Subject: Small heated tube holder for teaching and routine labs

Hello,

We supply benches in schools and small biology labs. Our customers want a mini dry bath incubator with a heated lid for 1.5 ml snap-cap tubes. Their present baths are too big for a shared bench, and water condenses under the caps. We expect to sell 4,000 a year. It is a mid-priced product: cost matters, but it must feel like an instrument.

It should take at least 12 tubes. Ours have a 10.8 mm barrel and a 13 mm cap, and are 40 to 41.6 mm long when shut. It should hold 35 to 100 °C within ±1 °C, get from 25 to 100 °C within 15 minutes when empty, and time runs of up to 72 hours. Temperature and time should show together, and people will set them with gloves on.

Closed, it may be at most 130 mm wide, 185 mm deep and 110 mm high, and it should weigh under 1 kg. It will run from the adapters we already stock: 12 V, 6 A, with a 5.5 × 2.1 mm barrel plug, centre positive.

The lid must stay shut in use, stay open by itself, and need less than 10 N either way. Students lean on things: with the case held, the open lid should survive a 20 N push at its far edge, and the tube holder a 30 N press from above.

Tubes leak. Spilt water or 70% ethanol must not reach the electronics, and whatever holds the tubes must come out for cleaning. In a 25 °C room, no outside surface may pass 70 °C. We will take it through IEC 61010-1, so a stuck heater control must not be able to run away.

Please come back with a design we can prototype.

Regards,
Purchasing, laboratory equipment

# The design

**What sets the size and the power**

The adapter gives 72 W. The lid needs its own heater, so about 60 W is left for the tubes. Fifteen minutes for a 75 K rise then limits how much metal I can heat.

Fifteen wells, five by three, fit an aluminium block of 72 × 48 × 36 mm. After drilling it weighs about 240 g, and the 9 mm heat plate under it about 130 g. Heating both takes 0.37 kg × 900 J/kg K × 75 K = 25 kJ. At 48 W that is 8.7 minutes without losses. I put the losses at some 16 W on average, which gives about 13 minutes.

Twenty-four wells would be more attractive to sell. Block and plate would then weigh about 0.58 kg and need 39 kJ. Even with 60 W on the block, the same losses bring that to nearly 15 minutes, with the adapter at its limit. Fifteen wells it is, with 48 W below and 12 W in the lid: 5 A, plus a little for the logic.

**Controls in front, hinge behind**

Controls beside the tubes would make a shallower case. But the lid is 104 mm wide, and a 31 mm knob next to it passes the 130 mm limit before any wall is added. So the panel goes in front, sloped at 32°, and the case is 116 mm wide and 164 mm deep.

A lift-off lid would need an exposed connector for its heater, and would put a hot plate down on the bench. I hinge it at the rear. It opens to 97°, where its centre of mass lies well behind the hinge and its weight holds it open.

**Fifteen caps that must not touch their neighbours**

The wells are 11.1 mm wide, 32 mm deep and coned like the tube, so the shortest tube still stands 8 mm proud for the fingers. The pitch is 13.5 mm along a row, which leaves 0.5 mm between caps. Cap hinges cannot lie along the row, so the tubes stand with them on the diagonal. A 16.5 mm pitch between rows gives that room, and leaves space between four wells for a sunk screw.

Two M3 screws pull the block onto the heat plate. An M4 thread takes a lifting screw once they are out.

**A lid plate that follows the tubes**

Tube length varies by 1.6 mm. A fixed plate set for the longest would leave 1.6 mm of air over the shortest. So the 1.5 mm aluminium plate floats, with 1.5 mm of travel down and 0.9 mm up from a 41 mm tube. It takes tubes from 39.5 to 41.9 mm.

Four springs of 0.29 N/mm, compressed 2.3 mm, press with 2.7 N in all. On 41.6 mm tubes this is 3.4 N. With levers of 38 mm for the springs and 83 mm for the catch, they lift the front with about 1.6 N. Two pairs of jaws in the lid click over 0.2 mm beads on the housing's ribs. I estimate that they hold at least 2.6 N.

The plate screws to two carriers in PPS-GF40, which slide on studs under the roof. No hot metal touches the polycarbonate lid. An air gap of about 5 mm and a bright foil under the roof keep the top cooler.

**A hinge with wires through its middle**

Four leads run down a spine on the lid's back and cross close to the hinge axis, so they hardly move. A single long rod would cut across them. Two pins, 2.5 × 18 mm, leave the middle free.

A 20 N push at the open lid's edge acts 88 mm from the hinge. The spine meets the rear hood 9.3 mm behind it, so the stop carries about 190 N and each pin about 95 N. At the clip groove, where the pin is 1.9 mm thick, bending reaches about 520 MPa. Soft stainless would yield, so the pins are hardened 420, which yields near 1,300 MPa. The hood is 2 mm thick at its edge and 2.7 mm at its root, where it sees roughly 30 of polycarbonate's 60 MPa.

**Where spills go**

The lid sits in a gutter that drains over the hinge notch onto the hood, which shelters switch and jack. The leads enter through a chimney 5.8 mm above the notch's floor, sealed by a silicone grommet. A dam rises inside the knob, round its shaft.

A leak beside the block stays in its pocket. A silicone sponge, squeezed from 4 to 2.8 mm, seals the pocket wall to the heat plate, and the threads inside that seal are blind.

**Keeping heat where it belongs**

The heat plate stands on four PPS spacers 16 mm high, over glass felt. A 125 °C cut-out in series with the block heater opens if its control sticks. It is reset by hand through a slot in the base. The lid heater has a 133 °C thermal fuse.

Housing, base and lid are flame-retardant polycarbonate. The pocket wall is 0.5 mm from a block at 100 °C, where ABS would soften. Knob and keys stay cool and can be ABS.

**Making 4,000 a year**

The plastic parts are injection moulded. The panel's recesses and its openings for display and shaft are shaped to leave the mould upward, and a rear slide forms the hood and ports. The pilot holes for the panel board lie square to the slope, so they are drilled afterwards in a jig. The hinge bearings are slots open upward at the cheek and downward behind it, so they need no slide.

Block and heat plate are milled from bar and anodised. The lid plate is laser-cut, and felt, sponge and foil are die-cut. Heaters, cut-out, sensor, display, encoder, switches, jack, label, feet and fasteners are bought. The display has four digits each for temperature and time, and one for the programme.

**Putting it together**

1. The base gets feet, inserts, control board, spacers and felt, then the heat plate with its heater, cut-out, sensor and sponge.
2. The housing gets the panel board with its keys, then window, knob, label, jack and switch.
3. The lid gets foil, springs and carriers, and its studs are heat-staked. The heated plate is screwed on, the leads are laid in the spine and the cover is bonded over them. The pins go into the lid's ears, drawn back.
4. The lid's plug drops through the chimney and the grommet follows. The pins slide out of the lid's ears into the housing and are clipped.
5. The leads are plugged in, the housing is lowered onto the sponge and screwed from below, and the block goes in last.

**Check against the brief**

- Size: met, 116 × 164 × 98 mm closed, of 130 × 185 × 110 mm.
- Mass: about 0.75 kg by estimate; to be weighed.
- Tubes: met, 15 wells against 12, with plate travel for 39.5 to 41.9 mm against 40 to 41.6 mm.
- Condensation, and 35 to 100 °C within ±1 °C: to be tested.
- Heating within 15 minutes: about 13 estimated; to be tested.
- Timer and display: four digits have room for 99 h 59 min beside the temperature; the timing is to be tested.
- Gloves: keys of 13.5 × 7.6 mm and a 31 mm knob; to be tried.
- Adapter: met, about 5.1 A of 6 A.
- Lid: on paper the catch outholds the springs and the lid's weight keeps it open, with about 3 N to open and 5 N to shut; to be tested.
- 20 N push on the open lid: pins and hood hold on paper, but the notch at the clip groove and the 1.65 mm of housing over each pin have still to be worked out; to be tested.
- 30 N press: met. Even on a single spacer it gives 30 N / 21 mm² = 1.4 MPa, where PPS-GF40 bears over 100 MPa, and each spacer's boss in the base stands within 16 mm of a foot: 30 N × 16 mm on a 9.7 × 2.5 mm strip of floor gives 48 MPa, under polycarbonate's 60.
- Spills: not met round the keys, whose 0.3 mm gaps have no seal above the panel board. A silicone membrane behind the panel must close both key holes. The keys grip their switches' plungers where it would lie, so its shape, its fixing and the keys' hold have still to be worked out. It may also stiffen the keys; to be tested. The 0.1 mm gaps round the hinge pins open into the case too, above switch and jack, and need a seal. Removal for cleaning: met, two screws.
- Outside below 70 °C: about 62 °C at worst on top of the lid, estimated; to be tested. Block and lid plate, bare when it opens, still need a hot-surface symbol.
- Runaway: cut-out and fuse fitted; to be tested under IEC 61010-1.
- Cost: not costed; parts, moulds and assembly must be priced before release.

Some trade-offs and open points remain. The lid plate rests on the caps but does not clamp them, so boiling work needs locking caps. Whether the buyer's customers can use those must be asked; if not, the lid needs a latch and stiffer springs. A leak in the pocket stays there until the block comes out. The block cools only by itself. If nobody holds the case, a push on the open lid tips it well before 20 N, hot tubes and all. A label on the panel, left of the knob, tells users to hold the case whenever they move the lid, and never to lean on it; a knock can still tip the bath. This hazard stays open until the base can be clamped to the bench. The model below doesn't have the membrane for the keys or the seals round the hinge pins yet, and must not be released without them.

design.py (build123d, millimetres) builds the pieces and their assembly, and ends with product, the parts list, where each made piece names the folder of its shop programs. Its other words: bodies: what moves as one, the first standing still; joins: how the copies of a body hold; joints: a tree, each at 0 in the pose drawn; after: joints that move first; holds_by: the pair that keeps a setting, or hand, or load; loose: taken away before the rest moves; stops: copies that meet at the end of a range; springs: their two ends; cables: drawn only; order: each copy with the way it comes from, and how far; show: about six seconds of the product at work; comes_out: pulls right out; tube: a soft hose that may be pinched shut; carries: the load of its use; yearly: how many are made in a year; spec: the ratings, loads, sizes and flows of such a product; turn: leaves its place by turning; aside: pushed off its place meanwhile. Part 1 of 2:

FILE: design.py
"""Mini dry bath incubator with a heated lid: 12 V, 60 W, fifteen 1.5 ml snap-cap tubes."""
import math
from functools import cache

from build123d import *


# Outlines from above: half width, front, rear, radius of the bowed front, front and rear corner radii
FOOTPRINT = (58, -81, 76.5, 145, 7.5, 8)
GUTTER = (53.3, -18.7, 69.3, 240, 4, 8)
DECK_FOOT = (48.2, -12.6, 62.8, 240, 4, 8)
DECK_TOP = (46.6, -9.6, 61.3, 240, 3, 7)
RIB_FOOT = (50, -15.2, 64, 240, 4, 8)
RIB_TOP = (48.6, -12.6, 63, 240, 4, 8)
LID_SKIRT = (52, -17.2, 67.2, 240, 4, 8)
LID_TOP = (39.4, 5.8, 60.2, 220, 4, 6)

# Housing
FOOT_D, FOOT_H, DRAFT = 7, 2.5, 2
WALL, LID_WALL, KNOB_WALL, WINDOW_T, TAPE_T = 2.5, 1.7, 2, 1.2, 0.1
SEAM_Z, GUTTER_Z, RIM_Z, RIB_Z, DECK_Z, COLLAR_Z = 5, 61, 64, 66, 69, 73.5
EDGE_R, BROW_R = 1.5, 6
RIB_W, FRONT_RIBS, SIDE_RIBS = 2.4, (-35, 0, 35), (3.5, 49)
POCKET_PLAY, POCKET_WALL = 0.5, 2
HOOD = ((45.4, SEAM_Z), (43.5, 45.3), (32.4, 56.2))  # foot, knee, shoulder
HOOD_Y, HOOD_WALL, HOOD_TAPER, SILL_Z = 83, 2, 5, HOOD[2][1]  # thicker at its root, since it stops the lid
NOTCH_HALF, NOTCH_Y = 28.4, 63.3
CHIMNEY, CHIMNEY_AT, CHIMNEY_WALL = (11, 4.8), (0, 65.7, 62), 1.2  # passes the lid's JST PH plug, 9.8 x 4.5
GROMMET_H, GROMMET_LIP, GROMMET_GRIP, LEAD_D = 4, 0.8, 0.25, 1.5
LEAD_HOLE, LEADS_X = 1.3, (-3.6, -1.2, 1.2, 3.6)
ROCKER_AT, ROCKER_BODY, ROCKER_THROW = (30.2, 27.2), (12.7, 19), 20  # 21 x 15 snap-in rocker switch
JACK_AT, JACK_D = (-33.3, 22), 12  # M12 panel jack for a 5.5 x 2.1 barrel plug
TAG_H, TAG_L = 2, 4.5
CASE_POSTS = [(s * x, y, z) for s in (-1, 1) for x, y, z in ((48, -57, 20), (47, 66.8, 45))]
BOSS_D, PILOT_D, POST_D, POST_BORE = 6.2, 2.4, 9.6, 6.4

# Panel: x across, y up the slope, z out of it, from the middle of the knob
SLOPE = 32
PANEL = Plane((0, -64, 38.4), (1, 0, 0), (0, -math.sin(math.radians(SLOPE)), math.cos(math.radians(SLOPE))))
CROWN_HALF, CROWNS = 65, ((-30, 12.2), (60, 2.6))  # the crown flattens up the slope: y, drop at the sides
WINDOW_HALF, WINDOW_EDGES = 54.3, ((-47.4, -41.8), (-25.8, -21.6))  # y in the middle and at the ends
DISPLAY_Y, DISPLAY, DISPLAY_HOLE = 32, (60, 18, 7.5), (58, 16.5)  # leaves 3 of land for the window's tape
RECESS_D, RECESS_DEPTH = 34, 3
SHAFT_HOLE, SHAFT_HOLE_Y, DAM_WALL, DAM_Z = 14, 0.7, 1.5, 1.5  # a dam that rises inside the knob
KNOB_D, KNOB_Z, KNOB_H = 31, 0.6, 6.4
DIMPLE_D, DIMPLE_DEPTH, DIMPLE_Y = 9.5, 1.4, -8
SHAFT_D, SHAFT_FLAT, SHAFT_TOP, KNOB_PUSH = 6, 4.5, 15, 0.5  # push encoder with a 6 x 15 D shaft
CRUSH_R, KNOB_GRIP, KEY_GRIP = 0.5, 0.1, 0.05  # ribs that grip shaft and plungers
KEY, KEY_AT, KEY_TURN, KEY_TILT, KEY_PLAY = (13.5, 7.6), ((35, 11), (35, -2)), 4, 7, 0.35
TACT_BODY, TACT_H, PLUNGER_D, KEY_TRAVEL = 3.5, 9.5, 3.5, 0.3  # 6 x 6 tactile switch
LABEL, LABEL_AT, LABEL_R = (28, 18, 0.2), (-35, 4.5), 2  # across the knob from the keys

# Boards
PCB_T, PCB_R, PANEL_PCB_Z = 1.6, 2, -12
PANEL_PCB, PANEL_PCB_AT = (84, 56), (0, 16)
PANEL_SCREWS = [(s * x, y) for s in (-1, 1) for x, y in ((37, 33), (24, -8))]
PCB_BOSS, PCB_PILOT, PCB_PILOT_DEPTH, PCB_HOLE = 4.4, 1.8, 5.8, 2.5
CONTROL_PCB, CONTROL_AT = (78, 50), (0, -23, 11)
CONTROL_SCREWS = [(x, y) for x in (-35, 35) for y in (-21, 21)]
PLUGS = {"power": (21, 18, 3.96), "heater": (3, 18, 3.96), "sensor": (-6, 19, 2.5), "lid": (-22, 19, 2), "panel": (-14, -20, 2)}  # pin 1, pitch
PANEL_PLUG, BUZZER_AT = (-36, 0), (-30, -4)

# Block: wells to "tube 1.5 hole", for snap-cap tubes 40 to 41.6 long; taller tubes run with the lid open
BLOCK, BLOCK_Y, BLOCK_Z, BLOCK_EDGE = (72, 48, 36), 31.5, 44.5, 0.3
POCKET = [v + 2 * POCKET_PLAY for v in BLOCK[:2]]
PITCH_X, PITCH_Y = 13.5, 16.5  # the tubes stand with their hinges on the diagonal
WELLS = [(i * PITCH_X, j * PITCH_Y) for j in (-1, 0, 1) for i in range(-2, 3)]
WELL_D, WELL_DEPTH, WELL_BORE, WELL_R, LEAD_IN = 11.1, 32, 14, 3, 0.5  # deep enough to leave the lid's plate its air gap
BLOCK_SCREWS = [(-1.5 * PITCH_X, PITCH_Y / 2), (1.5 * PITCH_X, -PITCH_Y / 2)]
SEAT_D, SEAT_Z = 6, 25.5
LIFTER_AT, LIFTER_THREAD, LIFTER_DRILL = (PITCH_X / 2, PITCH_Y / 2), 8, 11  # M4
TUBE_D, TUBE_L = 10.8, 41

# Heater stack
PLATE, PLATE_THREAD, PLATE_DRILL = (97, 56, 9), 6.8, 7.6
PLATE_Z = BLOCK_Z - PLATE[2]
PLATE_SCREWS = [(x, y) for x in (-44, 44) for y in (-21, 21)]
CUTOUT_SCREWS, SENSOR_AT = [(-12, 0), (12, 0)], (21, 0)
HEATER_PADS = [(-12, -14), (-18, -14)]
SPACER_D, SPACER_H, CLEAR_M3, INSERT_D, INSERT_L = 6.4, 16, 3.4, 4, 5
SOCKET_D, SOCKET_H, SOCKET_WALL = 6.9, 1.2, 1.2
FOIL_T, PAD, PAD_WINDOW, PAD_R, PAD_HOLE = 0.3, (101, 56, 3), (52, 33), 3, 6.6
GASKET_W, GASKET_T, GASKET_SQUEEZED = 3.5, 4, 2.8

# Base
FEET = [(x, y) for x in (-52, 52) for y in (-42, -9, 24, 57)] + [(x, 70) for x in (-25.5, 0, 25.5)] + [(x, -73) for x in (-10.5, 10.5)]
LIP_H, LIP_W, LIP_PLAY, VENT, VENT_PITCH = 2.5, 1.5, 0.3, (2, 30), 6
SPAR_X, SPAR_H = 45.5, 10

# Lid
KNEE_Z, LID_Z = 64.5, 98
REBATE_Z, REBATE = 68.5, 0.7
GRIP_Z, GRIP_Y, GRIP_W, GRIP_H = (77, 83, 89), (12, 53.5), 5, 1
HINGE_Y, HINGE_Z, LID_OPEN = 71.7, GUTTER_Z, 97
PIN_D, PIN_L, PIN_END, PIN_PLAY, PIN_HOLE = 2.5, 18, 0.3, 0.2, 2.6  # the pins slide through the ears
CLIP_GROOVE, GROOVE_W, CLIP_D, CLIP_T = 1.9, 0.55, 4.5, 0.5  # DIN 6799
LEDGE, BEARING_L, INNER_EAR_X, INNER_EAR_T = 1.2, 3, 16, 1.4
PIN_X, PIN_BACK = NOTCH_HALF + LEDGE + BEARING_L - PIN_L, LEDGE + BEARING_L + 0.4
BULGE_HALF, BULGE_Y, BULGE_Z, BULGE_R, BULGE_LEAN = 28, 74.5, (59.2, 74, 84), 10, 5
SPINE_HALF, SPINE_Z = 10, 59.9
EAR_T, EAR_R, SLIT_W, SLIT_Z = 2.4, 4.6, 1, 63.7  # ears thick enough to carry the pins
CLIP_X = BULGE_HALF - EAR_T - SLIT_W / 2
COVER_T, COVER_Z, TONGUE_W = 1.2, (66, 89), 8
CATCHES, JAW, JAW_Z, JAW_SLIT = FRONT_RIBS[::2], (1.1, 1.4), 62, 1.3  # a pair of jaws clicks over each outer front rib, with 3 N in all
BEAD, BEAD_Z, JAW_PLAY = 0.2, 63, 0.02  # on each side of those ribs and jaws

# Hot plate: it floats on four springs and lies on the caps
CAP_Z = BLOCK_Z + BLOCK[2] - WELL_DEPTH + TUBE_L
LID_PLATE, LID_PLATE_AT, LID_PLATE_R = (76, 49, 1.5), (0, 33.5, CAP_Z), 3
CARRIER_X, SCREW_Y, SINK_D, CLEAR_LID = 33.5, 20.5, 4.4, 2.4  # for 2.2 mm screws
LID_SCREWS = [(x, y) for x in (-CARRIER_X, CARRIER_X) for y in (-SCREW_Y, SCREW_Y)]
DROP, RISE = 1.5, 0.9  # its travel, from the caps of the drawn tubes
SHIELD, SHIELD_R, LID_FOIL = (74, 48, 0.1), 2, (58, 47)
SHIELD_Z = LID_Z - LID_WALL - SHIELD[2]
CARRIER_W, CARRIER_T, BRIDGE_HALF, RAMP = 7, 1, 12, 3
BRIDGE_H = SHIELD_Z - RISE - CARRIER_T - CAP_Z - LID_PLATE[2]
LID_BOSS, LID_BOSS_H, LID_PILOT = 5, 3.8, 1.8
STUD_Y, STUD_D, STUD_HOLE, STAKE_D, STAKE_H = 8, 2.5, 2.9, 4.8, 0.7
STUDS = [(x, y) for x in (-CARRIER_X, CARRIER_X) for y in (-STUD_Y, STUD_Y)]
STAKE_Z = SHIELD_Z - RISE - CARRIER_T - DROP
SPRING_D, SPRING_WIRE, SPRING_COILS, SPRING_FREE = 6.2, 0.4, 4, 6.5
SPRING_L = SHIELD_Z - CAP_Z - LID_PLATE[2] - CARRIER_T

UP = (Align.CENTER, Align.CENTER, Align.MIN)
DOWN = (Align.CENTER, Align.CENTER, Align.MAX)
FLIP = (180, 0, 0)
tan = lambda degrees: math.tan(math.radians(degrees))
rear_y = lambda z: FOOTPRINT[2] - (z - SEAM_Z) * tan(DRAFT)
lid_at = lambda k, z: LID_SKIRT[k] + (LID_TOP[k] - LID_SKIRT[k]) * (z - KNEE_Z) / (LID_Z - KNEE_Z)
front_y = lambda sizes, x: sizes[1] + sizes[3] - math.sqrt(sizes[3]**2 - x**2)
on_rear = lambda x, z: Plane((x, rear_y(z), z), (-1, 0, 0), (0, 1, tan(DRAFT)))
on_panel = lambda x, y, z, turn=(0, 0, 0): PANEL.location * Location((x, y, z), turn)


def outline(sizes, z, inset=0):
    """A rounded oblong with a bowed front, at height z."""
    half, front, rear, bow, r_front, r_rear = sizes
    with BuildSketch() as plan:
        with Locations((0, front + bow)):
            Circle(bow - inset)
        with Locations((0, rear - inset)):
            Rectangle(2 * (half - inset), 2 * bow, align=(Align.CENTER, Align.MAX), mode=Mode.INTERSECT)
        fillet(plan.vertices().group_by(Axis.Y)[0], max(r_front - inset, 1))
        fillet(plan.vertices().group_by(Axis.Y)[-1], max(r_rear - inset, 1))
    return Pos(Z=z) * plan.face()


def over_panel(depth):
    """All that lies outside the crowned panel, from that depth on."""
    with BuildPart() as air:
        for y, drop in CROWNS:
            with BuildSketch(Plane.XZ.offset(-y)):
                with BuildLine():
                    arc = ThreePointArc((-CROWN_HALF, -drop), (0, 0), (CROWN_HALF, -drop))
                    Polyline(arc @ 1, (CROWN_HALF, 50), (-CROWN_HALF, 50), arc @ 0)
                make_face()
        loft(ruled=True)
    return on_panel(0, 0, -depth) * air.part


def window_prism(inset):
    (low, low_end), (high, high_end), half = *WINDOW_EDGES, WINDOW_HALF - inset
    with BuildPart() as prism:
        with BuildSketch():
            with BuildLine():
                a = ThreePointArc((-half, low_end + inset), (0, low + inset), (half, low_end + inset))
                b = ThreePointArc((-half, high_end - inset), (0, high - inset), (half, high_end - inset))
                Line(a @ 0, b @ 0)
                Line(a @ 1, b @ 1)
            make_face()
        extrude(amount=DECK_Z)
    return prism.part


def hood_prism(inset, start, taper):
    """The hood's outline, run forward from y = start into the rear wall."""
    (x0, z0), (x1, z1), (x2, z2) = HOOD
    side = [(x0 - inset, z0 - inset), (x1 - inset, z1 - inset * tan(22.5)), (x2 - inset * tan(22.5), z2 - inset)]
    with BuildPart() as prism:
        with BuildSketch(Plane.XZ.offset(-start)):
            Polygon(*side, *[(-x, z) for x, z in side[::-1]], align=None)
        extrude(amount=start - rear_y(RIM_Z), taper=taper)
    return prism.part


def knob_dish(grow):
    """The knob's recess; its upper wall leans so that it leaves the mould."""
    depth = RECESS_DEPTH + grow
    with BuildPart() as dish:
        for z in (0.3, -depth):
            lean = -z * tan(SLOPE + DRAFT) / 2
            with BuildSketch(Plane(on_panel(0, -lean, z))):
                Circle(RECESS_D / 2 + grow - lean)
        loft(ruled=True)
    return dish.part


def shaft_dam(d, low, high):
    """A drafted round about the knob's shaft, upright in the mould, between two heights over the panel."""
    with BuildPart() as dam:
        for z in (low, high):
            with BuildSketch(Plane(on_panel(0, SHAFT_HOLE_Y + z * tan(SLOPE), z))):
                Circle(d / 2 - z * tan(DRAFT))
        loft(ruled=True)
    return dam.part


def key_holes():
    with BuildPart() as holes:
        with BuildSketch(PANEL), Locations(*KEY_AT):
            SlotOverall(KEY[0] + 2 * KEY_PLAY, KEY[1] + 2 * KEY_PLAY, KEY_TURN)
        extrude(amount=-3 * WALL)
    return holes.part


def rear_holes():
    with BuildPart() as holes:
        with BuildSketch(Plane.XZ.offset(-FOOTPRINT[2])):
            with Locations(ROCKER_AT):
                Rectangle(ROCKER_BODY[0] + 0.3, ROCKER_BODY[1] + 0.3)
            with Locations(JACK_AT):
                Circle(JACK_D / 2 + 0.15)
        extrude(amount=2 * WALL)
    return holes.part


def pin_slot(run):
    """A hinge pin's seat, open upward or downward over that run."""
    r, draft = (PIN_D + PIN_PLAY) / 2, abs(run) * tan(0.55)
    with BuildSketch() as slot, Locations((HINGE_Y, HINGE_Z)):
        Circle(r)
        corners = [(-r, 0), (r, 0), (r + draft, run), (-r - draft, run)]
        Polygon(*(corners if run > 0 else corners[::-1]), align=None)
    return slot.sketch


@cache
def housing_skin():
    """The housing's outside, as a solid."""
    with BuildPart() as skin:
        extrude(outline(FOOTPRINT, SEAM_Z), RIM_Z - SEAM_Z, taper=DRAFT)
        add(over_panel(0), mode=Mode.SUBTRACT)
        fillet(skin.faces().sort_by(Axis.Z)[-1].edges().sort_by(Axis.Y)[0], BROW_R)
        sides = [f for f in skin.faces() if f.bounding_box().min.Z < SEAM_Z + 1]
        tops = [f for f in skin.faces() if f not in sides]
        fillet([e for f in tops for e in f.edges() if any(e in s.edges() for s in sides)], EDGE_R)
        # gutter that the lid sits in, deck, and the ribs that centre the lid
        extrude(outline(GUTTER, GUTTER_Z), DECK_Z - GUTTER_Z, taper=-1, mode=Mode.SUBTRACT)
        loft([outline(DECK_FOOT, GUTTER_Z), outline(DECK_TOP, DECK_Z)], ruled=True)
        fillet(skin.faces().sort_by(Axis.Z)[-1].edges(), 0.8)
        with BuildPart():
            with BuildSketch(Plane.XY.offset(GUTTER_Z)):
                with Locations(*[(x, DECK_FOOT[1]) for x in FRONT_RIBS]):
                    Rectangle(RIB_W, 16)
                with Locations(*[(0, y) for y in SIDE_RIBS]):
                    Rectangle(2 * GUTTER[0], RIB_W)
            extrude(amount=RIB_Z - GUTTER_Z, taper=1)
            with Locations(*[(x, DECK_FOOT[1], BEAD_Z) for x in CATCHES]):
                Cylinder(RIB_W / 2 + BEAD, 14, rotation=(90, 0, 0))
            loft([outline(RIB_FOOT, GUTTER_Z), outline(RIB_TOP, RIB_Z)], ruled=True, mode=Mode.INTERSECT)
        # collar and pocket of the block
        with BuildSketch(Plane.XY.offset(DECK_Z)), Locations((0, BLOCK_Y)):
            RectangleRounded(*[v + 2 * (POCKET_WALL + 0.2) for v in POCKET], 1)
        extrude(amount=COLLAR_Z - DECK_Z, taper=1)
        with BuildSketch(Plane.XY.offset(BLOCK_Z + GASKET_SQUEEZED)), Locations((0, BLOCK_Y)):
            RectangleRounded(*POCKET, 0.5)
        extrude(amount=BLOCK[2], taper=-0.6, mode=Mode.SUBTRACT)
        # hinge notch, and the hood that keeps spills off switch and jack
        with BuildSketch(Plane.XY.offset(SILL_Z)), Locations((0, NOTCH_Y)):
            Rectangle(2 * NOTCH_HALF, 20, align=(Align.CENTER, Align.MIN))
        extrude(amount=RIM_Z - SILL_Z + 1, taper=-1, mode=Mode.SUBTRACT)
        add(hood_prism(0, HOOD_Y, 0) - hood_prism(HOOD_WALL, HOOD_Y, HOOD_TAPER))
        # chimney that lifts the way in of the lid's leads out of the drain
        with BuildSketch(Plane(CHIMNEY_AT)):
            RectangleRounded(*[v + 2 * CHIMNEY_WALL for v in CHIMNEY], 1 + CHIMNEY_WALL)
        extrude(amount=SILL_Z - CHIMNEY_AT[2], taper=-1)
        # ledges that carry the hinge pins and dam their bearings, open above
        for side in (-1, 1):
            with BuildSketch(Plane.YZ.offset(side * (NOTCH_HALF + LEDGE))):
                add(pin_slot(RIM_Z - SILL_Z))
            extrude(amount=-side * 2 * LEDGE, mode=Mode.SUBTRACT)
        # recesses of window and knob
        add(window_prism(0) & over_panel(WINDOW_T + TAPE_T), mode=Mode.SUBTRACT)
        add(knob_dish(0), mode=Mode.SUBTRACT)
        add(shaft_dam(SHAFT_HOLE + 2 * DAM_WALL, -RECESS_DEPTH - 1, DAM_Z))
    return skin.part


@cache
def housing_room():
    """The housing's inside, as a solid."""
    with BuildPart() as room:
        extrude(outline(FOOTPRINT, SEAM_Z, WALL), RIM_Z - SEAM_Z - WALL, taper=DRAFT)
        add(over_panel(WALL), mode=Mode.SUBTRACT)
        extrude(outline(GUTTER, GUTTER_Z - WALL, -WALL), 2 * WALL, taper=-DRAFT * 3, mode=Mode.SUBTRACT)
        loft([outline(DECK_FOOT, GUTTER_Z - WALL, WALL - 0.5), outline(DECK_TOP, DECK_Z - WALL, WALL - 0.5)], ruled=True)
        with BuildSketch(Plane.XY.offset(BLOCK_Z + GASKET_SQUEEZED)), Locations((0, BLOCK_Y)):
            RectangleRounded(*[v + 2 * POCKET_WALL for v in POCKET], POCKET_WALL)
        extrude(amount=BLOCK[2], taper=-0.6, mode=Mode.SUBTRACT)
        with BuildSketch(Plane.XY.offset(SILL_Z - WALL)), Locations((0, NOTCH_Y - WALL + 0.3)):
            Rectangle(2 * (NOTCH_HALF + WALL), 20, align=(Align.CENTER, Align.MIN))
        extrude(amount=GUTTER_Z - SILL_Z + 1, taper=-1, mode=Mode.SUBTRACT)
        add(knob_dish(WALL - 0.5), mode=Mode.SUBTRACT)
        # bosses of the base screws, tied to the side walls
        for x, y, z in CASE_POSTS:
            with BuildPart(mode=Mode.SUBTRACT):
                with BuildSketch(Plane.XY.offset(z)), Locations((x, y)):
                    Circle(BOSS_D / 2)
                extrude(amount=RIM_Z - z, taper=-0.6)
                with BuildSketch(Plane.XY.offset(z + 1)), Locations((x + math.copysign(5, x), y)):
                    Rectangle(10, 1.2)
                extrude(amount=RIM_Z - z, taper=-0.6)
                with Locations((x, y, z)):
                    Cone(PILOT_D / 2 + 0.03, PILOT_D / 2 - 0.08, 12, align=UP, mode=Mode.SUBTRACT)
        # upright bosses under the panel, their seats parallel to it
        with BuildPart(mode=Mode.SUBTRACT):
            for x, y in PANEL_SCREWS:
                seat = on_panel(x, y, PANEL_PCB_Z).position
                with BuildSketch(Plane.XY.offset(seat.Z - 4)), Locations((seat.X, seat.Y - 1.5)):
                    SlotCenterToCenter(3, PCB_BOSS - 0.1, 90)
                extrude(amount=18, taper=-0.6)
            split(bisect_by=PANEL.offset(PANEL_PCB_Z))
    return room.part


@cache
def housing_shell():
    """The housing as moulded."""
    with BuildPart() as shell:
        add(housing_skin())
        add([housing_room(), key_holes(), rear_holes()], mode=Mode.SUBTRACT)
        # openings for display and encoder
        with BuildSketch(PANEL.offset(-WALL)), Locations((0, DISPLAY_Y)):
            RectangleRounded(*DISPLAY_HOLE, 1)
        extrude(amount=2 * WALL, dir=(0, 0, 1), both=True, mode=Mode.SUBTRACT)
        add(shaft_dam(SHAFT_HOLE, -RECESS_DEPTH - WALL, DAM_Z + 1), mode=Mode.SUBTRACT)
        # the lid's leads, and bearings of the hinge pins, cored from below
        with BuildSketch(Plane(CHIMNEY_AT)):
            RectangleRounded(*CHIMNEY, 1)
        extrude(amount=SILL_Z - WALL - CHIMNEY_AT[2], taper=-0.6, mode=Mode.SUBTRACT)
        for side in (-1, 1):
            with BuildSketch(Plane.YZ.offset(side * (NOTCH_HALF + LEDGE))):
                add(pin_slot(-HINGE_Z / 2))
            extrude(amount=side * (BEARING_L + 0.5), mode=Mode.SUBTRACT)
    return shell.part


def make_housing():
    with BuildPart() as housing:
        add(housing_shell())
        with Locations(*[on_panel(x, y, PANEL_PCB_Z) for x, y in PANEL_SCREWS]):
            Cylinder(PCB_PILOT / 2, PCB_PILOT_DEPTH, align=UP, mode=Mode.SUBTRACT)  # drilled in a jig
    return housing.part


def make_window():
    with BuildPart() as window:
        add(window_prism(0.1))
        add(over_panel(WINDOW_T), mode=Mode.INTERSECT)
        add(over_panel(0), mode=Mode.SUBTRACT)
    return window.part


def lid_back(out, half, low, high, taper=1):
    """The S-curve of the lid's back, moved out by so much, as a drafted slab."""
    foot, knee, top = BULGE_Z
    with BuildPart() as slab:
        with BuildSketch(Plane.YZ) as curve:
            Polygon((BLOCK_Y, SILL_Z - 5), (BULGE_Y, SILL_Z - 5), (BULGE_Y, HINGE_Z), (BULGE_Y - (knee - HINGE_Z) * tan(BULGE_LEAN), knee), (lid_at(2, top), top),
                    (lid_at(2, LID_Z + 5), LID_Z + 5), (BLOCK_Y, LID_Z + 5), align=None)
            fillet(curve.vertices().filter_by_position(Axis.Y, knee - 1, top + 1), BULGE_R)
            if out:
                offset(amount=out, kind=Kind.INTERSECTION)
        extrude(amount=2 * BULGE_HALF, both=True)
        with BuildSketch(Plane.XY.offset(low)), Locations((0, BULGE_Y)):
            Rectangle(2 * half, 40)
        extrude(amount=high - low, taper=taper, mode=Mode.INTERSECT)
    return slab.part


def lid_body(wall, step=0):
    """Skirt and tapered cap of the lid, that far inside its skin, and by a step further above the rebate."""
    section = lambda z, inset: outline([lid_at(k, z) for k in range(6)], z, inset)
    with BuildPart() as cap:
        skirt, top = [outline(LID_SKIRT, GUTTER_Z, wall - 0.1), section(KNEE_Z, wall)], section(LID_Z - wall, wall)
        loft([*skirt, section(REBATE_Z, wall) if step else top], ruled=True)
        if step:
            loft([section(REBATE_Z, wall + step), top], ruled=True)
    return cap.part


@cache
def lid_skin():
    """The lid's outside, as a solid."""
    with BuildPart() as skin:
        add(lid_body(0))
        fillet(skin.faces().sort_by(Axis.Z)[-1].edges(), EDGE_R)
        # hinge bulge, and the spine that holds the leads and stops the open lid
        add(lid_back(0, BULGE_HALF, BULGE_Z[0], LID_Z - 2 * LID_WALL))
        spine = lid_back(LID_WALL, SPINE_HALF, SPINE_Z, LID_Z, 0.6)
        add(spine)
        with Locations((0, HINGE_Y, GUTTER_Z)):
            Box(3 * BULGE_HALF, 30, 5, align=(Align.CENTER, Align.MAX, Align.MAX), mode=Mode.SUBTRACT)
        # grip ribs
        lean = math.atan2(LID_SKIRT[0] - LID_TOP[0], LID_Z - KNEE_Z)
        radius = (GRIP_W**2 / 4 + GRIP_H**2) / (2 * GRIP_H)
        with BuildPart():
            with BuildSketch(Plane.XZ.offset(-GRIP_Y[1])):
                sunk = radius - GRIP_H
                with Locations(*[(s * (lid_at(0, z) - sunk * math.cos(lean)), z - sunk * math.sin(lean)) for z in GRIP_Z for s in (-1, 1)]):
                    Circle(radius)
            extrude(amount=GRIP_Y[1] - GRIP_Y[0])
    return skin.part


@cache
def lid_room():
    """The lid's inside, as a solid."""
    with BuildPart() as room:
        add(lid_body(LID_WALL, REBATE))
        add(lid_back(-LID_WALL, BULGE_HALF - EAR_T, SILL_Z, LID_Z - 3 * LID_WALL))
        add(lid_back(0, SPINE_HALF - LID_WALL, SILL_Z, LID_Z - LID_WALL, 0.6))
        for side in (-1, 1):
            with Locations((side * CLIP_X, BULGE_Y, SLIT_Z)):
                Box(SLIT_W, 6, SLIT_Z - SILL_Z, align=DOWN)
        with Locations((0, HINGE_Y, HINGE_Z)):
            Box(2 * CLIP_X, PIN_HOLE + PIN_PLAY, PIN_HOLE + PIN_PLAY + 1)  # lets the pins slide past the back wall
        # springy jaws of the catch, hanging from the front wall
        tip = JAW[0] / 2 + BEAD + JAW_PLAY
        for x in (rib + side * (RIB_W / 2 + tip) for rib in CATCHES for side in (-1, 1)):
            at = (x, front_y(LID_SKIRT, x) + LID_WALL + JAW_SLIT + JAW[1] / 2, JAW_Z)
            with BuildSketch(Plane(at)):
                Rectangle(*JAW)
            extrude(amount=10, taper=-0.6, mode=Mode.SUBTRACT)
            with Locations(at):
                Cylinder(tip, JAW[1], rotation=(90, 0, 0), mode=Mode.SUBTRACT)
        # studs that guide the hot plate's carriers
        with Locations((*LID_PLATE_AT[:2], STAKE_Z)), Locations(*STUDS):
            Cone(STUD_D / 2, STUD_D / 2 + 0.06, LID_Z - STAKE_Z, align=UP, mode=Mode.SUBTRACT)
    return room.part


@cache
def lid_shell():
    """The lid without the ends of its studs."""
    with BuildPart() as lid:
        add(lid_skin())
        add(lid_room(), mode=Mode.SUBTRACT)
        # round ears that carry the hinge pins
        with BuildPart():
            with BuildSketch(Plane.YZ), Locations((HINGE_Y, HINGE_Z)):
                Circle(EAR_R)
            extrude(amount=2 * BULGE_HALF, both=True)
            for half, low, mode in ((BULGE_HALF, BULGE_Z[0], Mode.INTERSECT), (BULGE_HALF - EAR_T, SILL_Z, Mode.SUBTRACT)):
                with BuildSketch(Plane.XY.offset(SILL_Z)), Locations((0, HINGE_Y)):
                    Rectangle(2 * (half + (low - SILL_Z) * tan(1)), 20)
                extrude(amount=3 * EAR_R, taper=1, mode=mode)
        # inner ears that keep the pins in line
        r, run = BULGE_Y - HINGE_Y, BULGE_Z[2] - HINGE_Z
        with BuildPart():
            with BuildSketch(Plane.YZ), Locations((HINGE_Y, HINGE_Z)):
                Circle(r)
                Polygon((-r, 0), (r, 0), (r, run), (-r - run * tan(1), run), align=None)
            extrude(amount=BULGE_HALF)
            add(lid_back(-0.5, BULGE_HALF, SILL_Z, LID_Z), mode=Mode.INTERSECT)
            with BuildSketch(Plane.XY.offset(HINGE_Z - r - 1)), Locations((INNER_EAR_X + INNER_EAR_T / 2, HINGE_Y)):
                Rectangle(INNER_EAR_T, 20)
            extrude(amount=run + r, taper=-0.6, mode=Mode.INTERSECT)
            mirror(about=Plane.YZ)
        for side in (-1, 1):
            with Locations(Location((side * PIN_X, HINGE_Y, HINGE_Z), (0, side * 90, 0))):
                Cylinder(PIN_HOLE / 2, PIN_L, align=UP, mode=Mode.SUBTRACT)
    return lid.part


def make_lid(head=STAKE_D):
    """The studs' ends are heat-staked to heads of that size."""
    with BuildPart() as lid:
        add(lid_shell())
        with Locations((*LID_PLATE_AT[:2], STAKE_Z)), Locations(*STUDS):
            Cylinder(head / 2, STAKE_H * (STAKE_D / head)**2, align=DOWN)
    return lid.part


def make_hinge_pin():
    with BuildPart() as pin:
        Cylinder(PIN_D / 2, PIN_L, align=UP)
        chamfer(pin.edges().filter_by(GeomType.CIRCLE), PIN_END)
        with Locations((0, 0, CLIP_X - PIN_X)):
            Cylinder(PIN_D, GROOVE_W, mode=Mode.SUBTRACT)
            Cylinder(CLIP_GROOVE / 2, GROOVE_W)
    return pin.part


def make_grommet():
    """Plugs the chimney and seals round each lead."""
    with BuildPart() as grommet:
        for grow, high in ((GROMMET_LIP, 1), (GROMMET_GRIP, -GROMMET_H)):
            with BuildSketch():
                RectangleRounded(*[v + 2 * grow for v in CHIMNEY], 1 + grow)
            extrude(amount=high)
        chamfer(grommet.faces().sort_by(Axis.Z)[0].edges(), 0.5)
        with Locations(*[(x, 0) for x in LEADS_X]):
            Hole(LEAD_HOLE / 2)
    return grommet.part


def make_lead_cover():
    """Shuts the channel in the spine; the leads leave beside its tongue."""
    with BuildPart() as cover:
        add(lid_back(-LID_WALL, SPINE_HALF + 0.5, BULGE_Z[0], COVER_Z[1], 0.6))
        add(lid_back(-LID_WALL - COVER_T, BULGE_HALF, SILL_Z, LID_Z, 0), mode=Mode.SUBTRACT)
        with Locations(*[(s * (TONGUE_W / 2 + 5), BULGE_Y, COVER_Z[0]) for s in (-1, 1)]):
            Box(10, 10, 10, align=DOWN, mode=Mode.SUBTRACT)
    return cover.part


def make_lid_plate():
    with BuildPart() as plate:
        with BuildSketch():
            RectangleRounded(*LID_PLATE[:2], LID_PLATE_R)
        extrude(amount=LID_PLATE[2])
        with Locations(Rot(180, 0, 0)), Locations(*LID_SCREWS):
            CounterSinkHole(CLEAR_LID / 2, SINK_D / 2, counter_sink_angle=90)
    return plate.part


def carrier_side(lift):
    """All under the carrier's stepped underside, raised by so much."""
    side = [(BRIDGE_HALF + lift / 2, BRIDGE_H + lift), (BRIDGE_HALF + RAMP + lift / 2, lift), (2 * SCREW_Y, lift), (2 * SCREW_Y, -20)]
    with BuildPart() as under:
        with BuildSketch(Plane.YZ):
            Polygon(*[(-y, z) for y, z in side], *side[::-1], align=None)
        extrude(amount=3 * CARRIER_W, both=True)
    return under.part


def make_plate_carrier():
    """Takes the hot plate's screws and springs, so that nothing hot reaches the lid's skin."""
    with BuildPart() as carrier:
        with BuildSketch():
            SlotCenterToCenter(2 * SCREW_Y, CARRIER_W, 90)
        extrude(amount=BRIDGE_H + CARRIER_T)
        add(carrier_side(CARRIER_T), mode=Mode.INTERSECT)
        add(carrier_side(0), mode=Mode.SUBTRACT)
        with GridLocations(0, 2 * SCREW_Y, 1, 2):
            Cone(LID_BOSS / 2 + 0.05, LID_BOSS / 2 - 0.05, LID_BOSS_H, align=UP)
            Hole(LID_PILOT / 2)
        with GridLocations(0, 2 * STUD_Y, 1, 2):
            Hole(STUD_HOLE / 2)
    return carrier.part


def make_lid_shield():
    """Bright foil under the roof: it throws the plate's heat back and spreads the rest."""
    with BuildPart() as shield:
        with BuildSketch():
            RectangleRounded(*SHIELD[:2], SHIELD_R)
            with Locations(*STUDS):
                Circle(STUD_HOLE / 2, mode=Mode.SUBTRACT)
        extrude(amount=SHIELD[2])
    return shield.part


def make_lid_spring():
    with BuildPart() as spring:
        Cylinder(SPRING_D / 2, SPRING_L, align=UP)
        Hole(SPRING_D / 2 - SPRING_WIRE)
    return spring.part


@cache
def make_base():
    seat = PLATE_Z - SPACER_H
    with BuildPart() as base:
        extrude(outline(FOOTPRINT, SEAM_Z, 0.2), FOOT_H - SEAM_Z, taper=20)
        fillet(base.faces().sort_by(Axis.Z)[0].edges(), 2)
        # lip that locates the housing
        with BuildPart():
            extrude(outline(FOOTPRINT, SEAM_Z, WALL + LIP_PLAY), LIP_H, taper=DRAFT)
            extrude(outline(FOOTPRINT, SEAM_Z, WALL + LIP_PLAY + LIP_W), LIP_H, taper=-1, mode=Mode.SUBTRACT)
        # spars that carry the heater stack to the posts
        front, rear = CASE_POSTS[0][1], CASE_POSTS[1][1]
        with BuildSketch(Plane.XY.offset(SEAM_Z)), Locations(*[(s * SPAR_X, (front + rear) / 2) for s in (-1, 1)]):
            Rectangle(LIP_W, rear - front)
        extrude(amount=SPAR_H, taper=0.6)
        # hollow posts that meet the housing's bosses
        for x, y, z in CASE_POSTS:
            with Locations((x, y, z)):
                Cone(POST_D / 2 + (z - SEAM_Z) * tan(0.7), POST_D / 2, z - SEAM_Z, align=DOWN)
                Hole(CLEAR_M3 / 2, WALL)
            with Locations((x, y, z - WALL)):
                Cone(POST_BORE / 2 + (z - SEAM_Z) * tan(0.7), POST_BORE / 2, z - SEAM_Z, align=DOWN, mode=Mode.SUBTRACT)
        # bosses of the heater stack, with sockets for its spacers, and of the control board
        with Locations((0, BLOCK_Y, seat + SOCKET_H)), Locations(*PLATE_SCREWS):
            Cone(SOCKET_D / 2 + SOCKET_WALL + 0.2, SOCKET_D / 2 + SOCKET_WALL, seat + SOCKET_H - SEAM_Z, align=DOWN)
            CounterBoreHole(INSERT_D / 2, SOCKET_D / 2, SOCKET_H, SOCKET_H + INSERT_L + 1)
            Cone(1.4, 1.57, seat + SOCKET_H - SEAM_Z, align=DOWN, mode=Mode.SUBTRACT)
        with Locations(CONTROL_AT), Locations(*CONTROL_SCREWS):
            Cone(PCB_BOSS / 2 + 0.2, PCB_BOSS / 2 + 0.1, CONTROL_AT[2] - SEAM_Z, align=DOWN)
            Hole(PCB_PILOT / 2, PCB_PILOT_DEPTH)
        # vents under the heater and sound slots under the buzzer
        with BuildSketch(Plane.XY.offset(SEAM_Z)):
            with Locations((0, BLOCK_Y)), GridLocations(VENT_PITCH, 0, 11, 1):
                SlotOverall(VENT[1], VENT[0], 90)
            with Locations(CONTROL_AT[:2]), Locations(BUZZER_AT), GridLocations(2 * VENT[0], 0, 3, 1):
                SlotOverall(12, VENT[0], 90)
        extrude(amount=-WALL, taper=-1, mode=Mode.SUBTRACT)
    return base.part


def make_knob():
    ceiling, socket = KNOB_H - KNOB_WALL, PANEL_PCB_Z + SHAFT_TOP - KNOB_Z
    with BuildPart() as knob:
        Cone(KNOB_D / 2, KNOB_D / 2 - 0.2, KNOB_H, align=UP)
        fillet(knob.faces().sort_by(Axis.Z)[-1].edges(), 0.7)
        Cone(KNOB_D / 2 - KNOB_WALL + 0.2, KNOB_D / 2 - KNOB_WALL, ceiling, align=UP, mode=Mode.SUBTRACT)
        with Locations((0, DIMPLE_Y, ceiling)):
            Cone(1.5, 3.3, 0.7, align=DOWN)  # keeps the wall under the dimple
        radius = (DIMPLE_D**2 / 4 + DIMPLE_DEPTH**2) / (2 * DIMPLE_DEPTH)
        with Locations((0, DIMPLE_Y, KNOB_H + radius - DIMPLE_DEPTH)):
            Sphere(radius, rotation=(90, 0, 0), mode=Mode.SUBTRACT)
        # slit hub whose four crush ribs grip the 6 mm D shaft
        with Locations((0, 0, ceiling)):
            Cone(SHAFT_D / 2 + 1.3, SHAFT_D / 2 + 1.45, ceiling + 3, align=DOWN)
        with BuildSketch(Plane.XY.offset(socket)):
            add(d_shaft(SHAFT_D + 0.06))
            with PolarLocations(SHAFT_D / 2 + CRUSH_R - KNOB_GRIP, 2, 225, 180):
                Circle(CRUSH_R, mode=Mode.SUBTRACT)
            with Locations((0, SHAFT_FLAT - SHAFT_D / 2 + CRUSH_R - KNOB_GRIP)), GridLocations(SHAFT_D / 2, 0, 2, 1):
                Circle(CRUSH_R, mode=Mode.SUBTRACT)
        extrude(amount=-KNOB_H, mode=Mode.SUBTRACT)
        with BuildSketch(Plane.XY.offset(ceiling - 0.5)):
            Rectangle(2 * SHAFT_D, 1)
        extrude(amount=-2 * KNOB_H, taper=-1, mode=Mode.SUBTRACT)
    return knob.part


def d_shaft(d):
    with BuildSketch() as section:
        Circle(d / 2)
        with Locations((0, SHAFT_FLAT - SHAFT_D + d / 2)):
            Rectangle(d, d, align=(Align.CENTER, Align.MIN), mode=Mode.SUBTRACT)
    return section.sketch


def make_key():
    """z = 0 is the floor of the socket, on the switch's plunger."""
    low = TACT_BODY + 2 * KEY_TRAVEL - TACT_H
    with BuildPart() as key:
        with BuildSketch(Plane.XY.offset(low)):
            SlotOverall(KEY[0] + 0.1, KEY[1] + 0.1)
        extrude(amount=10, taper=0.6)
        split(bisect_by=Plane((0, 0, 1.6), z_dir=(tan(KEY_TILT), 0, 1)), keep=Keep.BOTTOM)
        fillet(key.faces().sort_by(Axis.Z)[-1].edges(), 0.9)
        # flange behind the panel, and two ribs that grip the plunger
        with BuildSketch(Plane.XY.offset(low)):
            SlotOverall(KEY[0] + 2, KEY[1] + 2)
        extrude(amount=1, taper=1)
        with BuildSketch(Plane.XY.offset(low)):
            SlotOverall(KEY[0] - 2.2, KEY[1] - 2.2)
            Rectangle(2, KEY[1], mode=Mode.SUBTRACT)
        extrude(amount=-low - 0.4, taper=0.6, mode=Mode.SUBTRACT)
        Cylinder(PLUNGER_D / 2 - KEY_GRIP, -low, align=DOWN, mode=Mode.SUBTRACT)
    return key.part


def make_block():
    top = BLOCK[2]
    with BuildPart() as block:
        Box(*BLOCK, align=UP)
        chamfer(block.faces().sort_by(Axis.Z)[-1].edges(), BLOCK_EDGE)
        with Locations(*WELLS):
            add(Pos(Z=top) * cone_tip(WELL_D, WELL_BORE, WELL_DEPTH, 0), mode=Mode.SUBTRACT)
        with Locations((0, 0, top)):
            with Locations(*BLOCK_SCREWS):
                CounterBoreHole(CLEAR_M3 / 2, SEAT_D / 2, top - SEAT_Z)
            with Locations(LIFTER_AT):
                Hole(2, LIFTER_THREAD)
                Hole(1.65, LIFTER_DRILL)
            for places, d in ((WELLS, WELL_D), (BLOCK_SCREWS, SEAT_D), ([LIFTER_AT], 4)):
                with Locations(*places):
                    Cone(d / 2, d / 2 + LEAD_IN, LEAD_IN, align=DOWN, mode=Mode.SUBTRACT)
    return block.part


def cone_lean(d, straight, length):
    """Half the angle of the cone that runs from the barrel onto the round tip, in radians."""
    fall = length - WELL_R - straight
    return math.atan2(d / 2, fall) - math.asin(WELL_R / math.hypot(d / 2, fall))


def cone_tip(d, straight, length, wall):
    """A 1.5 ml tube's shape, down from z = 0: a barrel, a cone and a round tip."""
    with BuildPart() as shape:
        with BuildSketch(Plane.XZ):
            with BuildLine():
                barrel = Polyline((0, wall - length), (0, 0), (d / 2 - wall, 0), (d / 2 - wall, -straight))
                lean, r = cone_lean(d, straight, length), WELL_R - wall
                flank = Line(barrel @ 1, (r * math.cos(lean), WELL_R - length - r * math.sin(lean)))
                RadiusArc(flank @ 1, barrel @ 0, r)
            make_face()
        revolve(axis=Axis.Z)
    return shape.part


def make_heat_plate():
    with BuildPart() as plate:
        Box(*PLATE, align=UP)
        with Locations(*PLATE_SCREWS):
            Cylinder(CLEAR_M3 / 2, PLATE[2], align=UP, mode=Mode.SUBTRACT)
        # M3, blind inside the gasket so that no spill gets through
        with Locations(*[(x, y, PLATE[2]) for x, y in BLOCK_SCREWS], *[Location((x, y, 0), FLIP) for x, y in (*CUTOUT_SCREWS, SENSOR_AT)]):
            Cylinder(1.5, PLATE_THREAD, align=DOWN, mode=Mode.SUBTRACT)
            Cylinder(1.25, PLATE_DRILL, align=DOWN, mode=Mode.SUBTRACT)
    return plate.part


def make_spacer():
    """z = 0 is the flange's top, which carries the insulation."""
    above = PAD[2] + FOIL_T
    with BuildPart() as spacer:
        Cone(SPACER_D / 2, SPACER_D / 2 - 0.05, above, align=UP)
        Cone(SPACER_D / 2 - 0.05, SPACER_D / 2 + 0.15, SPACER_H - above, align=DOWN)
        Cone(SPACER_D / 2 + 1.8, SPACER_D / 2 + 1.85, 1.5, align=DOWN)
        with Locations((0, 0, above)):
            Cone(CLEAR_M3 / 2 + 0.1, CLEAR_M3 / 2 - 0.1, SPACER_H, align=DOWN, mode=Mode.SUBTRACT)
    return spacer.part


def make_insulation():
    with BuildPart() as pad:
        with BuildSketch():
            RectangleRounded(*PAD[:2], PAD_R)
            RectangleRounded(*PAD_WINDOW, PAD_R, mode=Mode.SUBTRACT)
            with Locations(*PLATE_SCREWS):
                Circle(PAD_HOLE / 2, mode=Mode.SUBTRACT)
        extrude(amount=PAD[2])
    return pad.part


def make_gasket():
    with BuildPart() as gasket:
        with BuildSketch():
            RectangleRounded(*[v + 2 * GASKET_W for v in POCKET], PAD_R)
            RectangleRounded(*POCKET, 0.5, mode=Mode.SUBTRACT)
        extrude(amount=GASKET_T)
    return gasket.part


def bare_board(size, screws, slots=()):
    with BuildPart() as board:
        with BuildSketch():
            RectangleRounded(*size, PCB_R)
            with Locations(*screws):
                Circle(PCB_HOLE / 2, mode=Mode.SUBTRACT)
            for slot in slots:
                with Locations(slot):
                    SlotOverall(2.8, 1.5, mode=Mode.SUBTRACT)
        extrude(amount=PCB_T)
    return board.part


def make_control_board():
    return bare_board(CONTROL_PCB, CONTROL_SCREWS)


def make_panel_board():
    lugs = [(0, y - PANEL_PCB_AT[1]) for y in (-5.6, 5.6)]  # the encoder's
    return bare_board(PANEL_PCB, [(x, y - PANEL_PCB_AT[1]) for x, y in PANEL_SCREWS], lugs)


# Bought parts, to their outside sizes
def make_screw(d, length, head_d, head_h, head="pan"):
    with BuildPart() as screw:
        Cylinder(d / 2, length, align=DOWN)
        chamfer(screw.faces().sort_by(Axis.Z)[0].edges(), 0.12 * d)
        if head == "sunk":
            Cone(d / 2, head_d / 2, head_h, align=DOWN)
        else:
            Cylinder(head_d / 2, head_h, align=UP)
            fillet(screw.faces().sort_by(Axis.Z)[-1].edges(), head_h * (0.45 if head == "pan" else 0.1))
        with BuildSketch(screw.faces().sort_by(Axis.Z)[-1]):
            if head == "socket":
                RegularPolygon(1.25, 6, major_radius=False)
            else:
                Rectangle(0.9 * d, 0.2 * d)
                Rectangle(0.2 * d, 0.9 * d)
        extrude(amount=-0.55 * head_h, mode=Mode.SUBTRACT)
    return screw.part


def make_sleeve(d, bore, length):
    with BuildPart() as sleeve:
        Cylinder(d / 2, length, align=DOWN)
        Hole(bore / 2)
    return sleeve.part


def make_clip():
    with BuildPart() as clip:
        with BuildSketch():
            Circle(CLIP_D / 2)
            Circle(CLIP_GROOVE / 2, mode=Mode.SUBTRACT)
            Rectangle(0.8 * CLIP_GROOVE, CLIP_D, align=(Align.CENTER, Align.MAX), mode=Mode.SUBTRACT)
        extrude(amount=CLIP_T)
    return clip.part


def make_foot():
    with BuildPart() as foot:
        Cone(FOOT_D / 2 - 0.55, FOOT_D / 2, FOOT_H, align=DOWN)
    return foot.part


def make_block_heater():
    with BuildPart() as foil:
        with BuildSketch():
            RectangleRounded(80, PLATE[1] - 2, 3)
            RectangleRounded(PAD_WINDOW[0], 23, 4, mode=Mode.SUBTRACT)
        extrude(amount=-FOIL_T)
        with Locations(*HEATER_PADS):
            Box(4, 3, 1.5, align=DOWN)
    return foil.part


def make_lid_heater():
    with BuildPart() as foil:
        with BuildSketch():
            RectangleRounded(*LID_FOIL, 3)
        extrude(amount=FOIL_T)
        with Locations((0, LID_FOIL[1] / 2 - 6)):
            Box(16, 3, 2, align=UP)  # lead block
        with Locations((-8, 0), (8, 0)):
            Box(4, 9, 1.6, align=UP)  # thermistor and thermal fuse
    return foil.part


def make_cutout():
    with BuildPart() as cutout:
        with BuildSketch():
            SlotOverall(31, 8)
            with Locations(*CUTOUT_SCREWS):
                Circle(1.6, mode=Mode.SUBTRACT)
        extrude(amount=-0.8)
        Cylinder(8, 11, align=DOWN)
        with Locations((0, 0, -10)):
            Box(4.8, 28, 0.8)
            Cylinder(1.5, 4, align=DOWN)  # reset button, over the middle vent
    return cutout.part


def make_sensor():
    with BuildPart() as sensor:
        with BuildSketch():
            RegularPolygon(2.75, 6, major_radius=False)
        extrude(amount=-6)
        Cylinder(1.5, 4.5, align=UP)
    return sensor.part

def make_display():
    with BuildPart() as display:
        Box(*DISPLAY, align=UP)
        # light wells of the segments: temperature, time and program number
        with BuildSketch(Plane.XY.offset(DISPLAY[2])):
            with Locations(*[(-18 + 6.5 * k, y) for k in range(4) for y in (4.2, -4.2)], (15, -4.2)):
                with GridLocations(0, 3.2, 1, 3):
                    Rectangle(2.8, 0.6)
                with GridLocations(3.9, 3.2, 2, 2):
                    Rectangle(0.6, 2.4)
        extrude(amount=-0.5, mode=Mode.SUBTRACT)
    return display.part


def make_encoder():
    with BuildPart() as encoder:
        Box(12, 12, 5, align=UP)
        Cylinder(3.6, 8.5, align=UP)
        with Locations((0, 0, 2)):
            Cylinder(SHAFT_D / 2 + 0.05, 7, align=UP, mode=Mode.SUBTRACT)
    return encoder.part


def make_encoder_shaft():
    with BuildPart() as shaft:
        with Locations((0, 0, 2 + KNOB_PUSH)):
            Cylinder(SHAFT_D / 2, 6, align=UP)
        with BuildSketch(Plane.XY.offset(SHAFT_TOP)):
            add(d_shaft(SHAFT_D))
        extrude(amount=-8)
    return shaft.part


def make_tact_switch():
    with BuildPart() as switch:
        Box(6, 6, TACT_BODY, align=UP)
        with Locations((0, 0, 1)):
            Cylinder(PLUNGER_D / 2 + 0.05, TACT_BODY, align=UP, mode=Mode.SUBTRACT)
    return switch.part


def make_plunger():
    with BuildPart() as plunger:
        with Locations((0, 0, TACT_H)):
            Cylinder(PLUNGER_D / 2, TACT_H - 1 - KEY_TRAVEL, align=DOWN)
    return plunger.part


def bent_tag(width):
    """A right-angle solder tag: with its lead it passes behind the heat plate as the housing goes on and off."""
    with BuildPart() as tag:
        with BuildSketch(Plane.XZ), Locations((-TAG_L / 2, 0)):
            Polygon((0, 0), (0, -TAG_H), (TAG_L, -TAG_H), (TAG_L, 0.6 - TAG_H), (0.6, 0.6 - TAG_H), (0.6, 0), align=None)
        extrude(amount=width / 2, both=True)
    return tag.part


def make_power_switch():
    with BuildPart() as switch:
        Box(15, 21, 2, align=UP)
        Box(*ROCKER_BODY, 11, align=DOWN)
        with Locations((0, -3.5, -11), (0, 3.5, -11)):
            add(bent_tag(4.8))
        with Locations((0, 0, 2)):
            Box(10.2, 17, 8, align=DOWN, mode=Mode.SUBTRACT)
        Cylinder(1, ROCKER_BODY[0], rotation=(0, 90, 0))
        with BuildSketch(Plane.YZ):  # snap barbs
            half = ROCKER_BODY[1] / 2
            Polygon((half, -WALL - 0.05), (half, -7), (half + 0.6, -WALL - 0.05), align=None)
            mirror(about=Plane.YZ)
        extrude(amount=2, both=True)
    return switch.part


def make_rocker():
    with BuildPart() as rocker:
        with BuildSketch(Plane.YZ):
            Polygon((-7.6, -1), (7.6, -1), (7.6, 2.2), (0, 2.8), (-6.6, 4.8), align=None)
            Circle(2.2)
            Circle(1.05, mode=Mode.SUBTRACT)
        extrude(amount=5, both=True)
    return rocker.part


def make_switch_boot():
    with BuildPart() as boot:
        for size, high, r, mode in (((20, 26), 3.2, 1, Mode.ADD), ((12.6, 18.6), 6.3, 2, Mode.ADD), ((11.4, 17.4), 5.7, 1.4, Mode.SUBTRACT)):
            with BuildSketch():
                RectangleRounded(*size, r)
            extrude(amount=high, mode=mode)
        Box(14.9, 20.9, 2, align=UP, mode=Mode.SUBTRACT)  # stretched over the bezel
    return boot.part


def make_jack():
    """Takes a 5.5 x 2.1 barrel plug."""
    with BuildPart() as jack:
        Cylinder(7.7, 2, align=UP)
        chamfer(jack.faces().sort_by(Axis.Z)[-1].edges(), 0.5)
        Cylinder(JACK_D / 2, 11, align=DOWN)
        with Locations((0, 0, 2)):
            Hole(2.85, 9.5)
        Cylinder(1, 8, align=DOWN)
        with Locations((0, 0, -11), (0, -4, -11)):
            add(bent_tag(2.5), rotation=(0, 0, 180))
    return jack.part


def make_jack_nut():
    with BuildPart() as nut:
        with BuildSketch():
            RegularPolygon(7, 6, major_radius=False, rotation=30)
            Circle(JACK_D / 2, mode=Mode.SUBTRACT)
        extrude(amount=-2.5)
    return nut.part


def make_label():
    """Printed film that follows the crowned panel, on tape."""
    with BuildPart() as label:
        with BuildSketch(PANEL), Locations(LABEL_AT):
            RectangleRounded(*LABEL[:2], LABEL_R)
        extrude(amount=-3 * WALL)
        add(over_panel(-TAPE_T), mode=Mode.INTERSECT)
        add(over_panel(-TAPE_T - LABEL[2]), mode=Mode.SUBTRACT)
    return label.part


def make_tube():
    """1.5 ml snap-cap tube, shut; z = 0 is the top of the cap."""
    straight = TUBE_L - WELL_DEPTH + WELL_BORE
    with BuildPart() as tube:
        add(cone_tip(TUBE_D, straight, TUBE_L, 0))
        Cylinder(6.5, 2.2, align=DOWN)
        with Locations((7.5, 0)):
            Box(4.5, 4, 2.2, align=DOWN)  # hinge
        with Locations((-7, 0)):
            Box(3, 4, 1, align=DOWN)  # thumb tab
        add(Pos(Z=-1) * cone_tip(TUBE_D, straight - 1, TUBE_L - 1, 0.9), mode=Mode.SUBTRACT)
    return tube.part


# Places
stack = lambda x, y, z, turn=(0, 0, 0): Location((x, BLOCK_Y + y, z), turn)
in_lid = lambda x, y, z, turn=(0, 0, 0): Pos(LID_PLATE_AT) * Location((x, y, z), turn)
on_control = lambda x, y, z: Pos(CONTROL_AT) * Pos(x, y, PCB_T + z)
BOARD_SCREWS = [on_control(x, y, 0) for x, y in CONTROL_SCREWS] + [on_panel(x, y, PANEL_PCB_Z - PCB_T, FLIP) for x, y in PANEL_SCREWS]
SWITCH, JACK = on_rear(*ROCKER_AT), on_rear(*JACK_AT)
TUBE_TURN = math.degrees(math.atan2(PITCH_Y, PITCH_X))
SPRING_SEATS = [in_lid(x, y, LID_PLATE[2] + CARRIER_T) for x, y in LID_SCREWS]

if __name__ == "__main__":
    key, tact_switch, plunger, spacer, tube, pin, foot = make_key(), make_tact_switch(), make_plunger(), make_spacer(), make_tube(), make_hinge_pin(), make_foot()
    case_screw, board_screw = make_screw(2.9, 9.5, 5.5, 2.4), make_screw(2.2, 6.5, 4.2, 1.8)
    plate_screw, cutout_screw, insert = make_screw(3, 30, 5.6, 2.4), make_screw(3, 5, 5.6, 2.4), make_sleeve(INSERT_D, 3, INSERT_L)
    block_screw, lid_screw = make_screw(3, 30, 5.5, 3, "socket"), make_screw(2.2, 5, SINK_D, 1.1, "sunk")
    clip, carrier, spring = make_clip(), make_plate_carrier(), make_lid_spring()
    assembly = Compound(children=[
        Location() * make_housing(),  # Housing-1
        Location() * make_base(),  # Base-1
        *[Pos(x, y, FOOT_H) * foot for x, y in FEET],  # Foot
        *[Location((x, y, z - WALL), FLIP) * case_screw for x, y, z in CASE_POSTS],  # Case screw
        Location() * make_window(),  # Window-1
        Location() * make_label(),  # Label-1
        on_panel(0, 0, KNOB_Z) * make_knob(),  # Knob-1
        *[on_panel(x, y, PANEL_PCB_Z + TACT_H, (0, 0, KEY_TURN)) * key for x, y in KEY_AT],  # Key
        on_panel(*PANEL_PCB_AT, PANEL_PCB_Z - PCB_T) * make_panel_board(),  # Panel board-1
        on_panel(0, DISPLAY_Y, PANEL_PCB_Z) * make_display(),  # Display-1
        on_panel(0, 0, PANEL_PCB_Z) * make_encoder(),  # Encoder-1
        on_panel(0, 0, PANEL_PCB_Z) * make_encoder_shaft(),  # Encoder shaft-1
        *[on_panel(x, y, PANEL_PCB_Z) * tact_switch for x, y in KEY_AT],  # Tactile switch
        *[on_panel(x, y, PANEL_PCB_Z) * plunger for x, y in KEY_AT],  # Plunger
        Pos(CONTROL_AT) * make_control_board(),  # Control board-1
        *[place * board_screw for place in BOARD_SCREWS],  # Board screw
        SWITCH.location * make_power_switch(),  # Power switch-1
        SWITCH.location * make_rocker(),  # Rocker-1
        SWITCH.location * make_switch_boot(),  # Switch boot-1
        JACK.location * make_jack(),  # Jack-1
        JACK.offset(-WALL).location * make_jack_nut(),  # Jack nut-1
        *[stack(x, y, PLATE_Z - SPACER_H) * insert for x, y in PLATE_SCREWS],  # Insert
        *[stack(x, y, PLATE_Z - FOIL_T - PAD[2]) * spacer for x, y in PLATE_SCREWS],  # Spacer
        stack(0, 0, PLATE_Z - FOIL_T - PAD[2]) * make_insulation(),  # Insulation-1
        stack(0, 0, PLATE_Z) * make_heat_plate(),  # Heat plate-1
        stack(0, 0, PLATE_Z) * make_block_heater(),  # Block heater-1
        stack(0, 0, PLATE_Z) * make_cutout(),  # Thermal cutout-1
        *[stack(x, y, PLATE_Z - 0.8, FLIP) * cutout_screw for x, y in CUTOUT_SCREWS],  # Cutout screw
        stack(*SENSOR_AT, PLATE_Z) * make_sensor(),  # Block sensor-1
        *[stack(x, y, BLOCK_Z) * plate_screw for x, y in PLATE_SCREWS],  # Plate screw
        stack(0, 0, BLOCK_Z) * make_gasket(),  # Gasket-1
        stack(0, 0, BLOCK_Z) * make_block(),  # Block-1
        *[stack(x, y, BLOCK_Z + SEAT_Z) * block_screw for x, y in BLOCK_SCREWS],  # Block screw
        *[stack(x, y, CAP_Z, (0, 0, TUBE_TURN)) * tube for x, y in WELLS],  # Tube
        Location() * make_lid(),  # Lid-1
        *[Location((s * PIN_X, HINGE_Y, HINGE_Z), (0, s * 90, 0)) * pin for s in (-1, 1)],  # Hinge pin
        *[Location((s * (CLIP_X - CLIP_T / 2), HINGE_Y, HINGE_Z), (0, s * 90, 0)) * clip for s in (-1, 1)],  # Pin clip
        Location() * make_lead_cover(),  # Lead cover-1
        in_lid(0, 0, 0) * make_lid_plate(),  # Lid plate-1
        in_lid(0, 0, LID_PLATE[2]) * make_lid_heater(),  # Lid heater-1
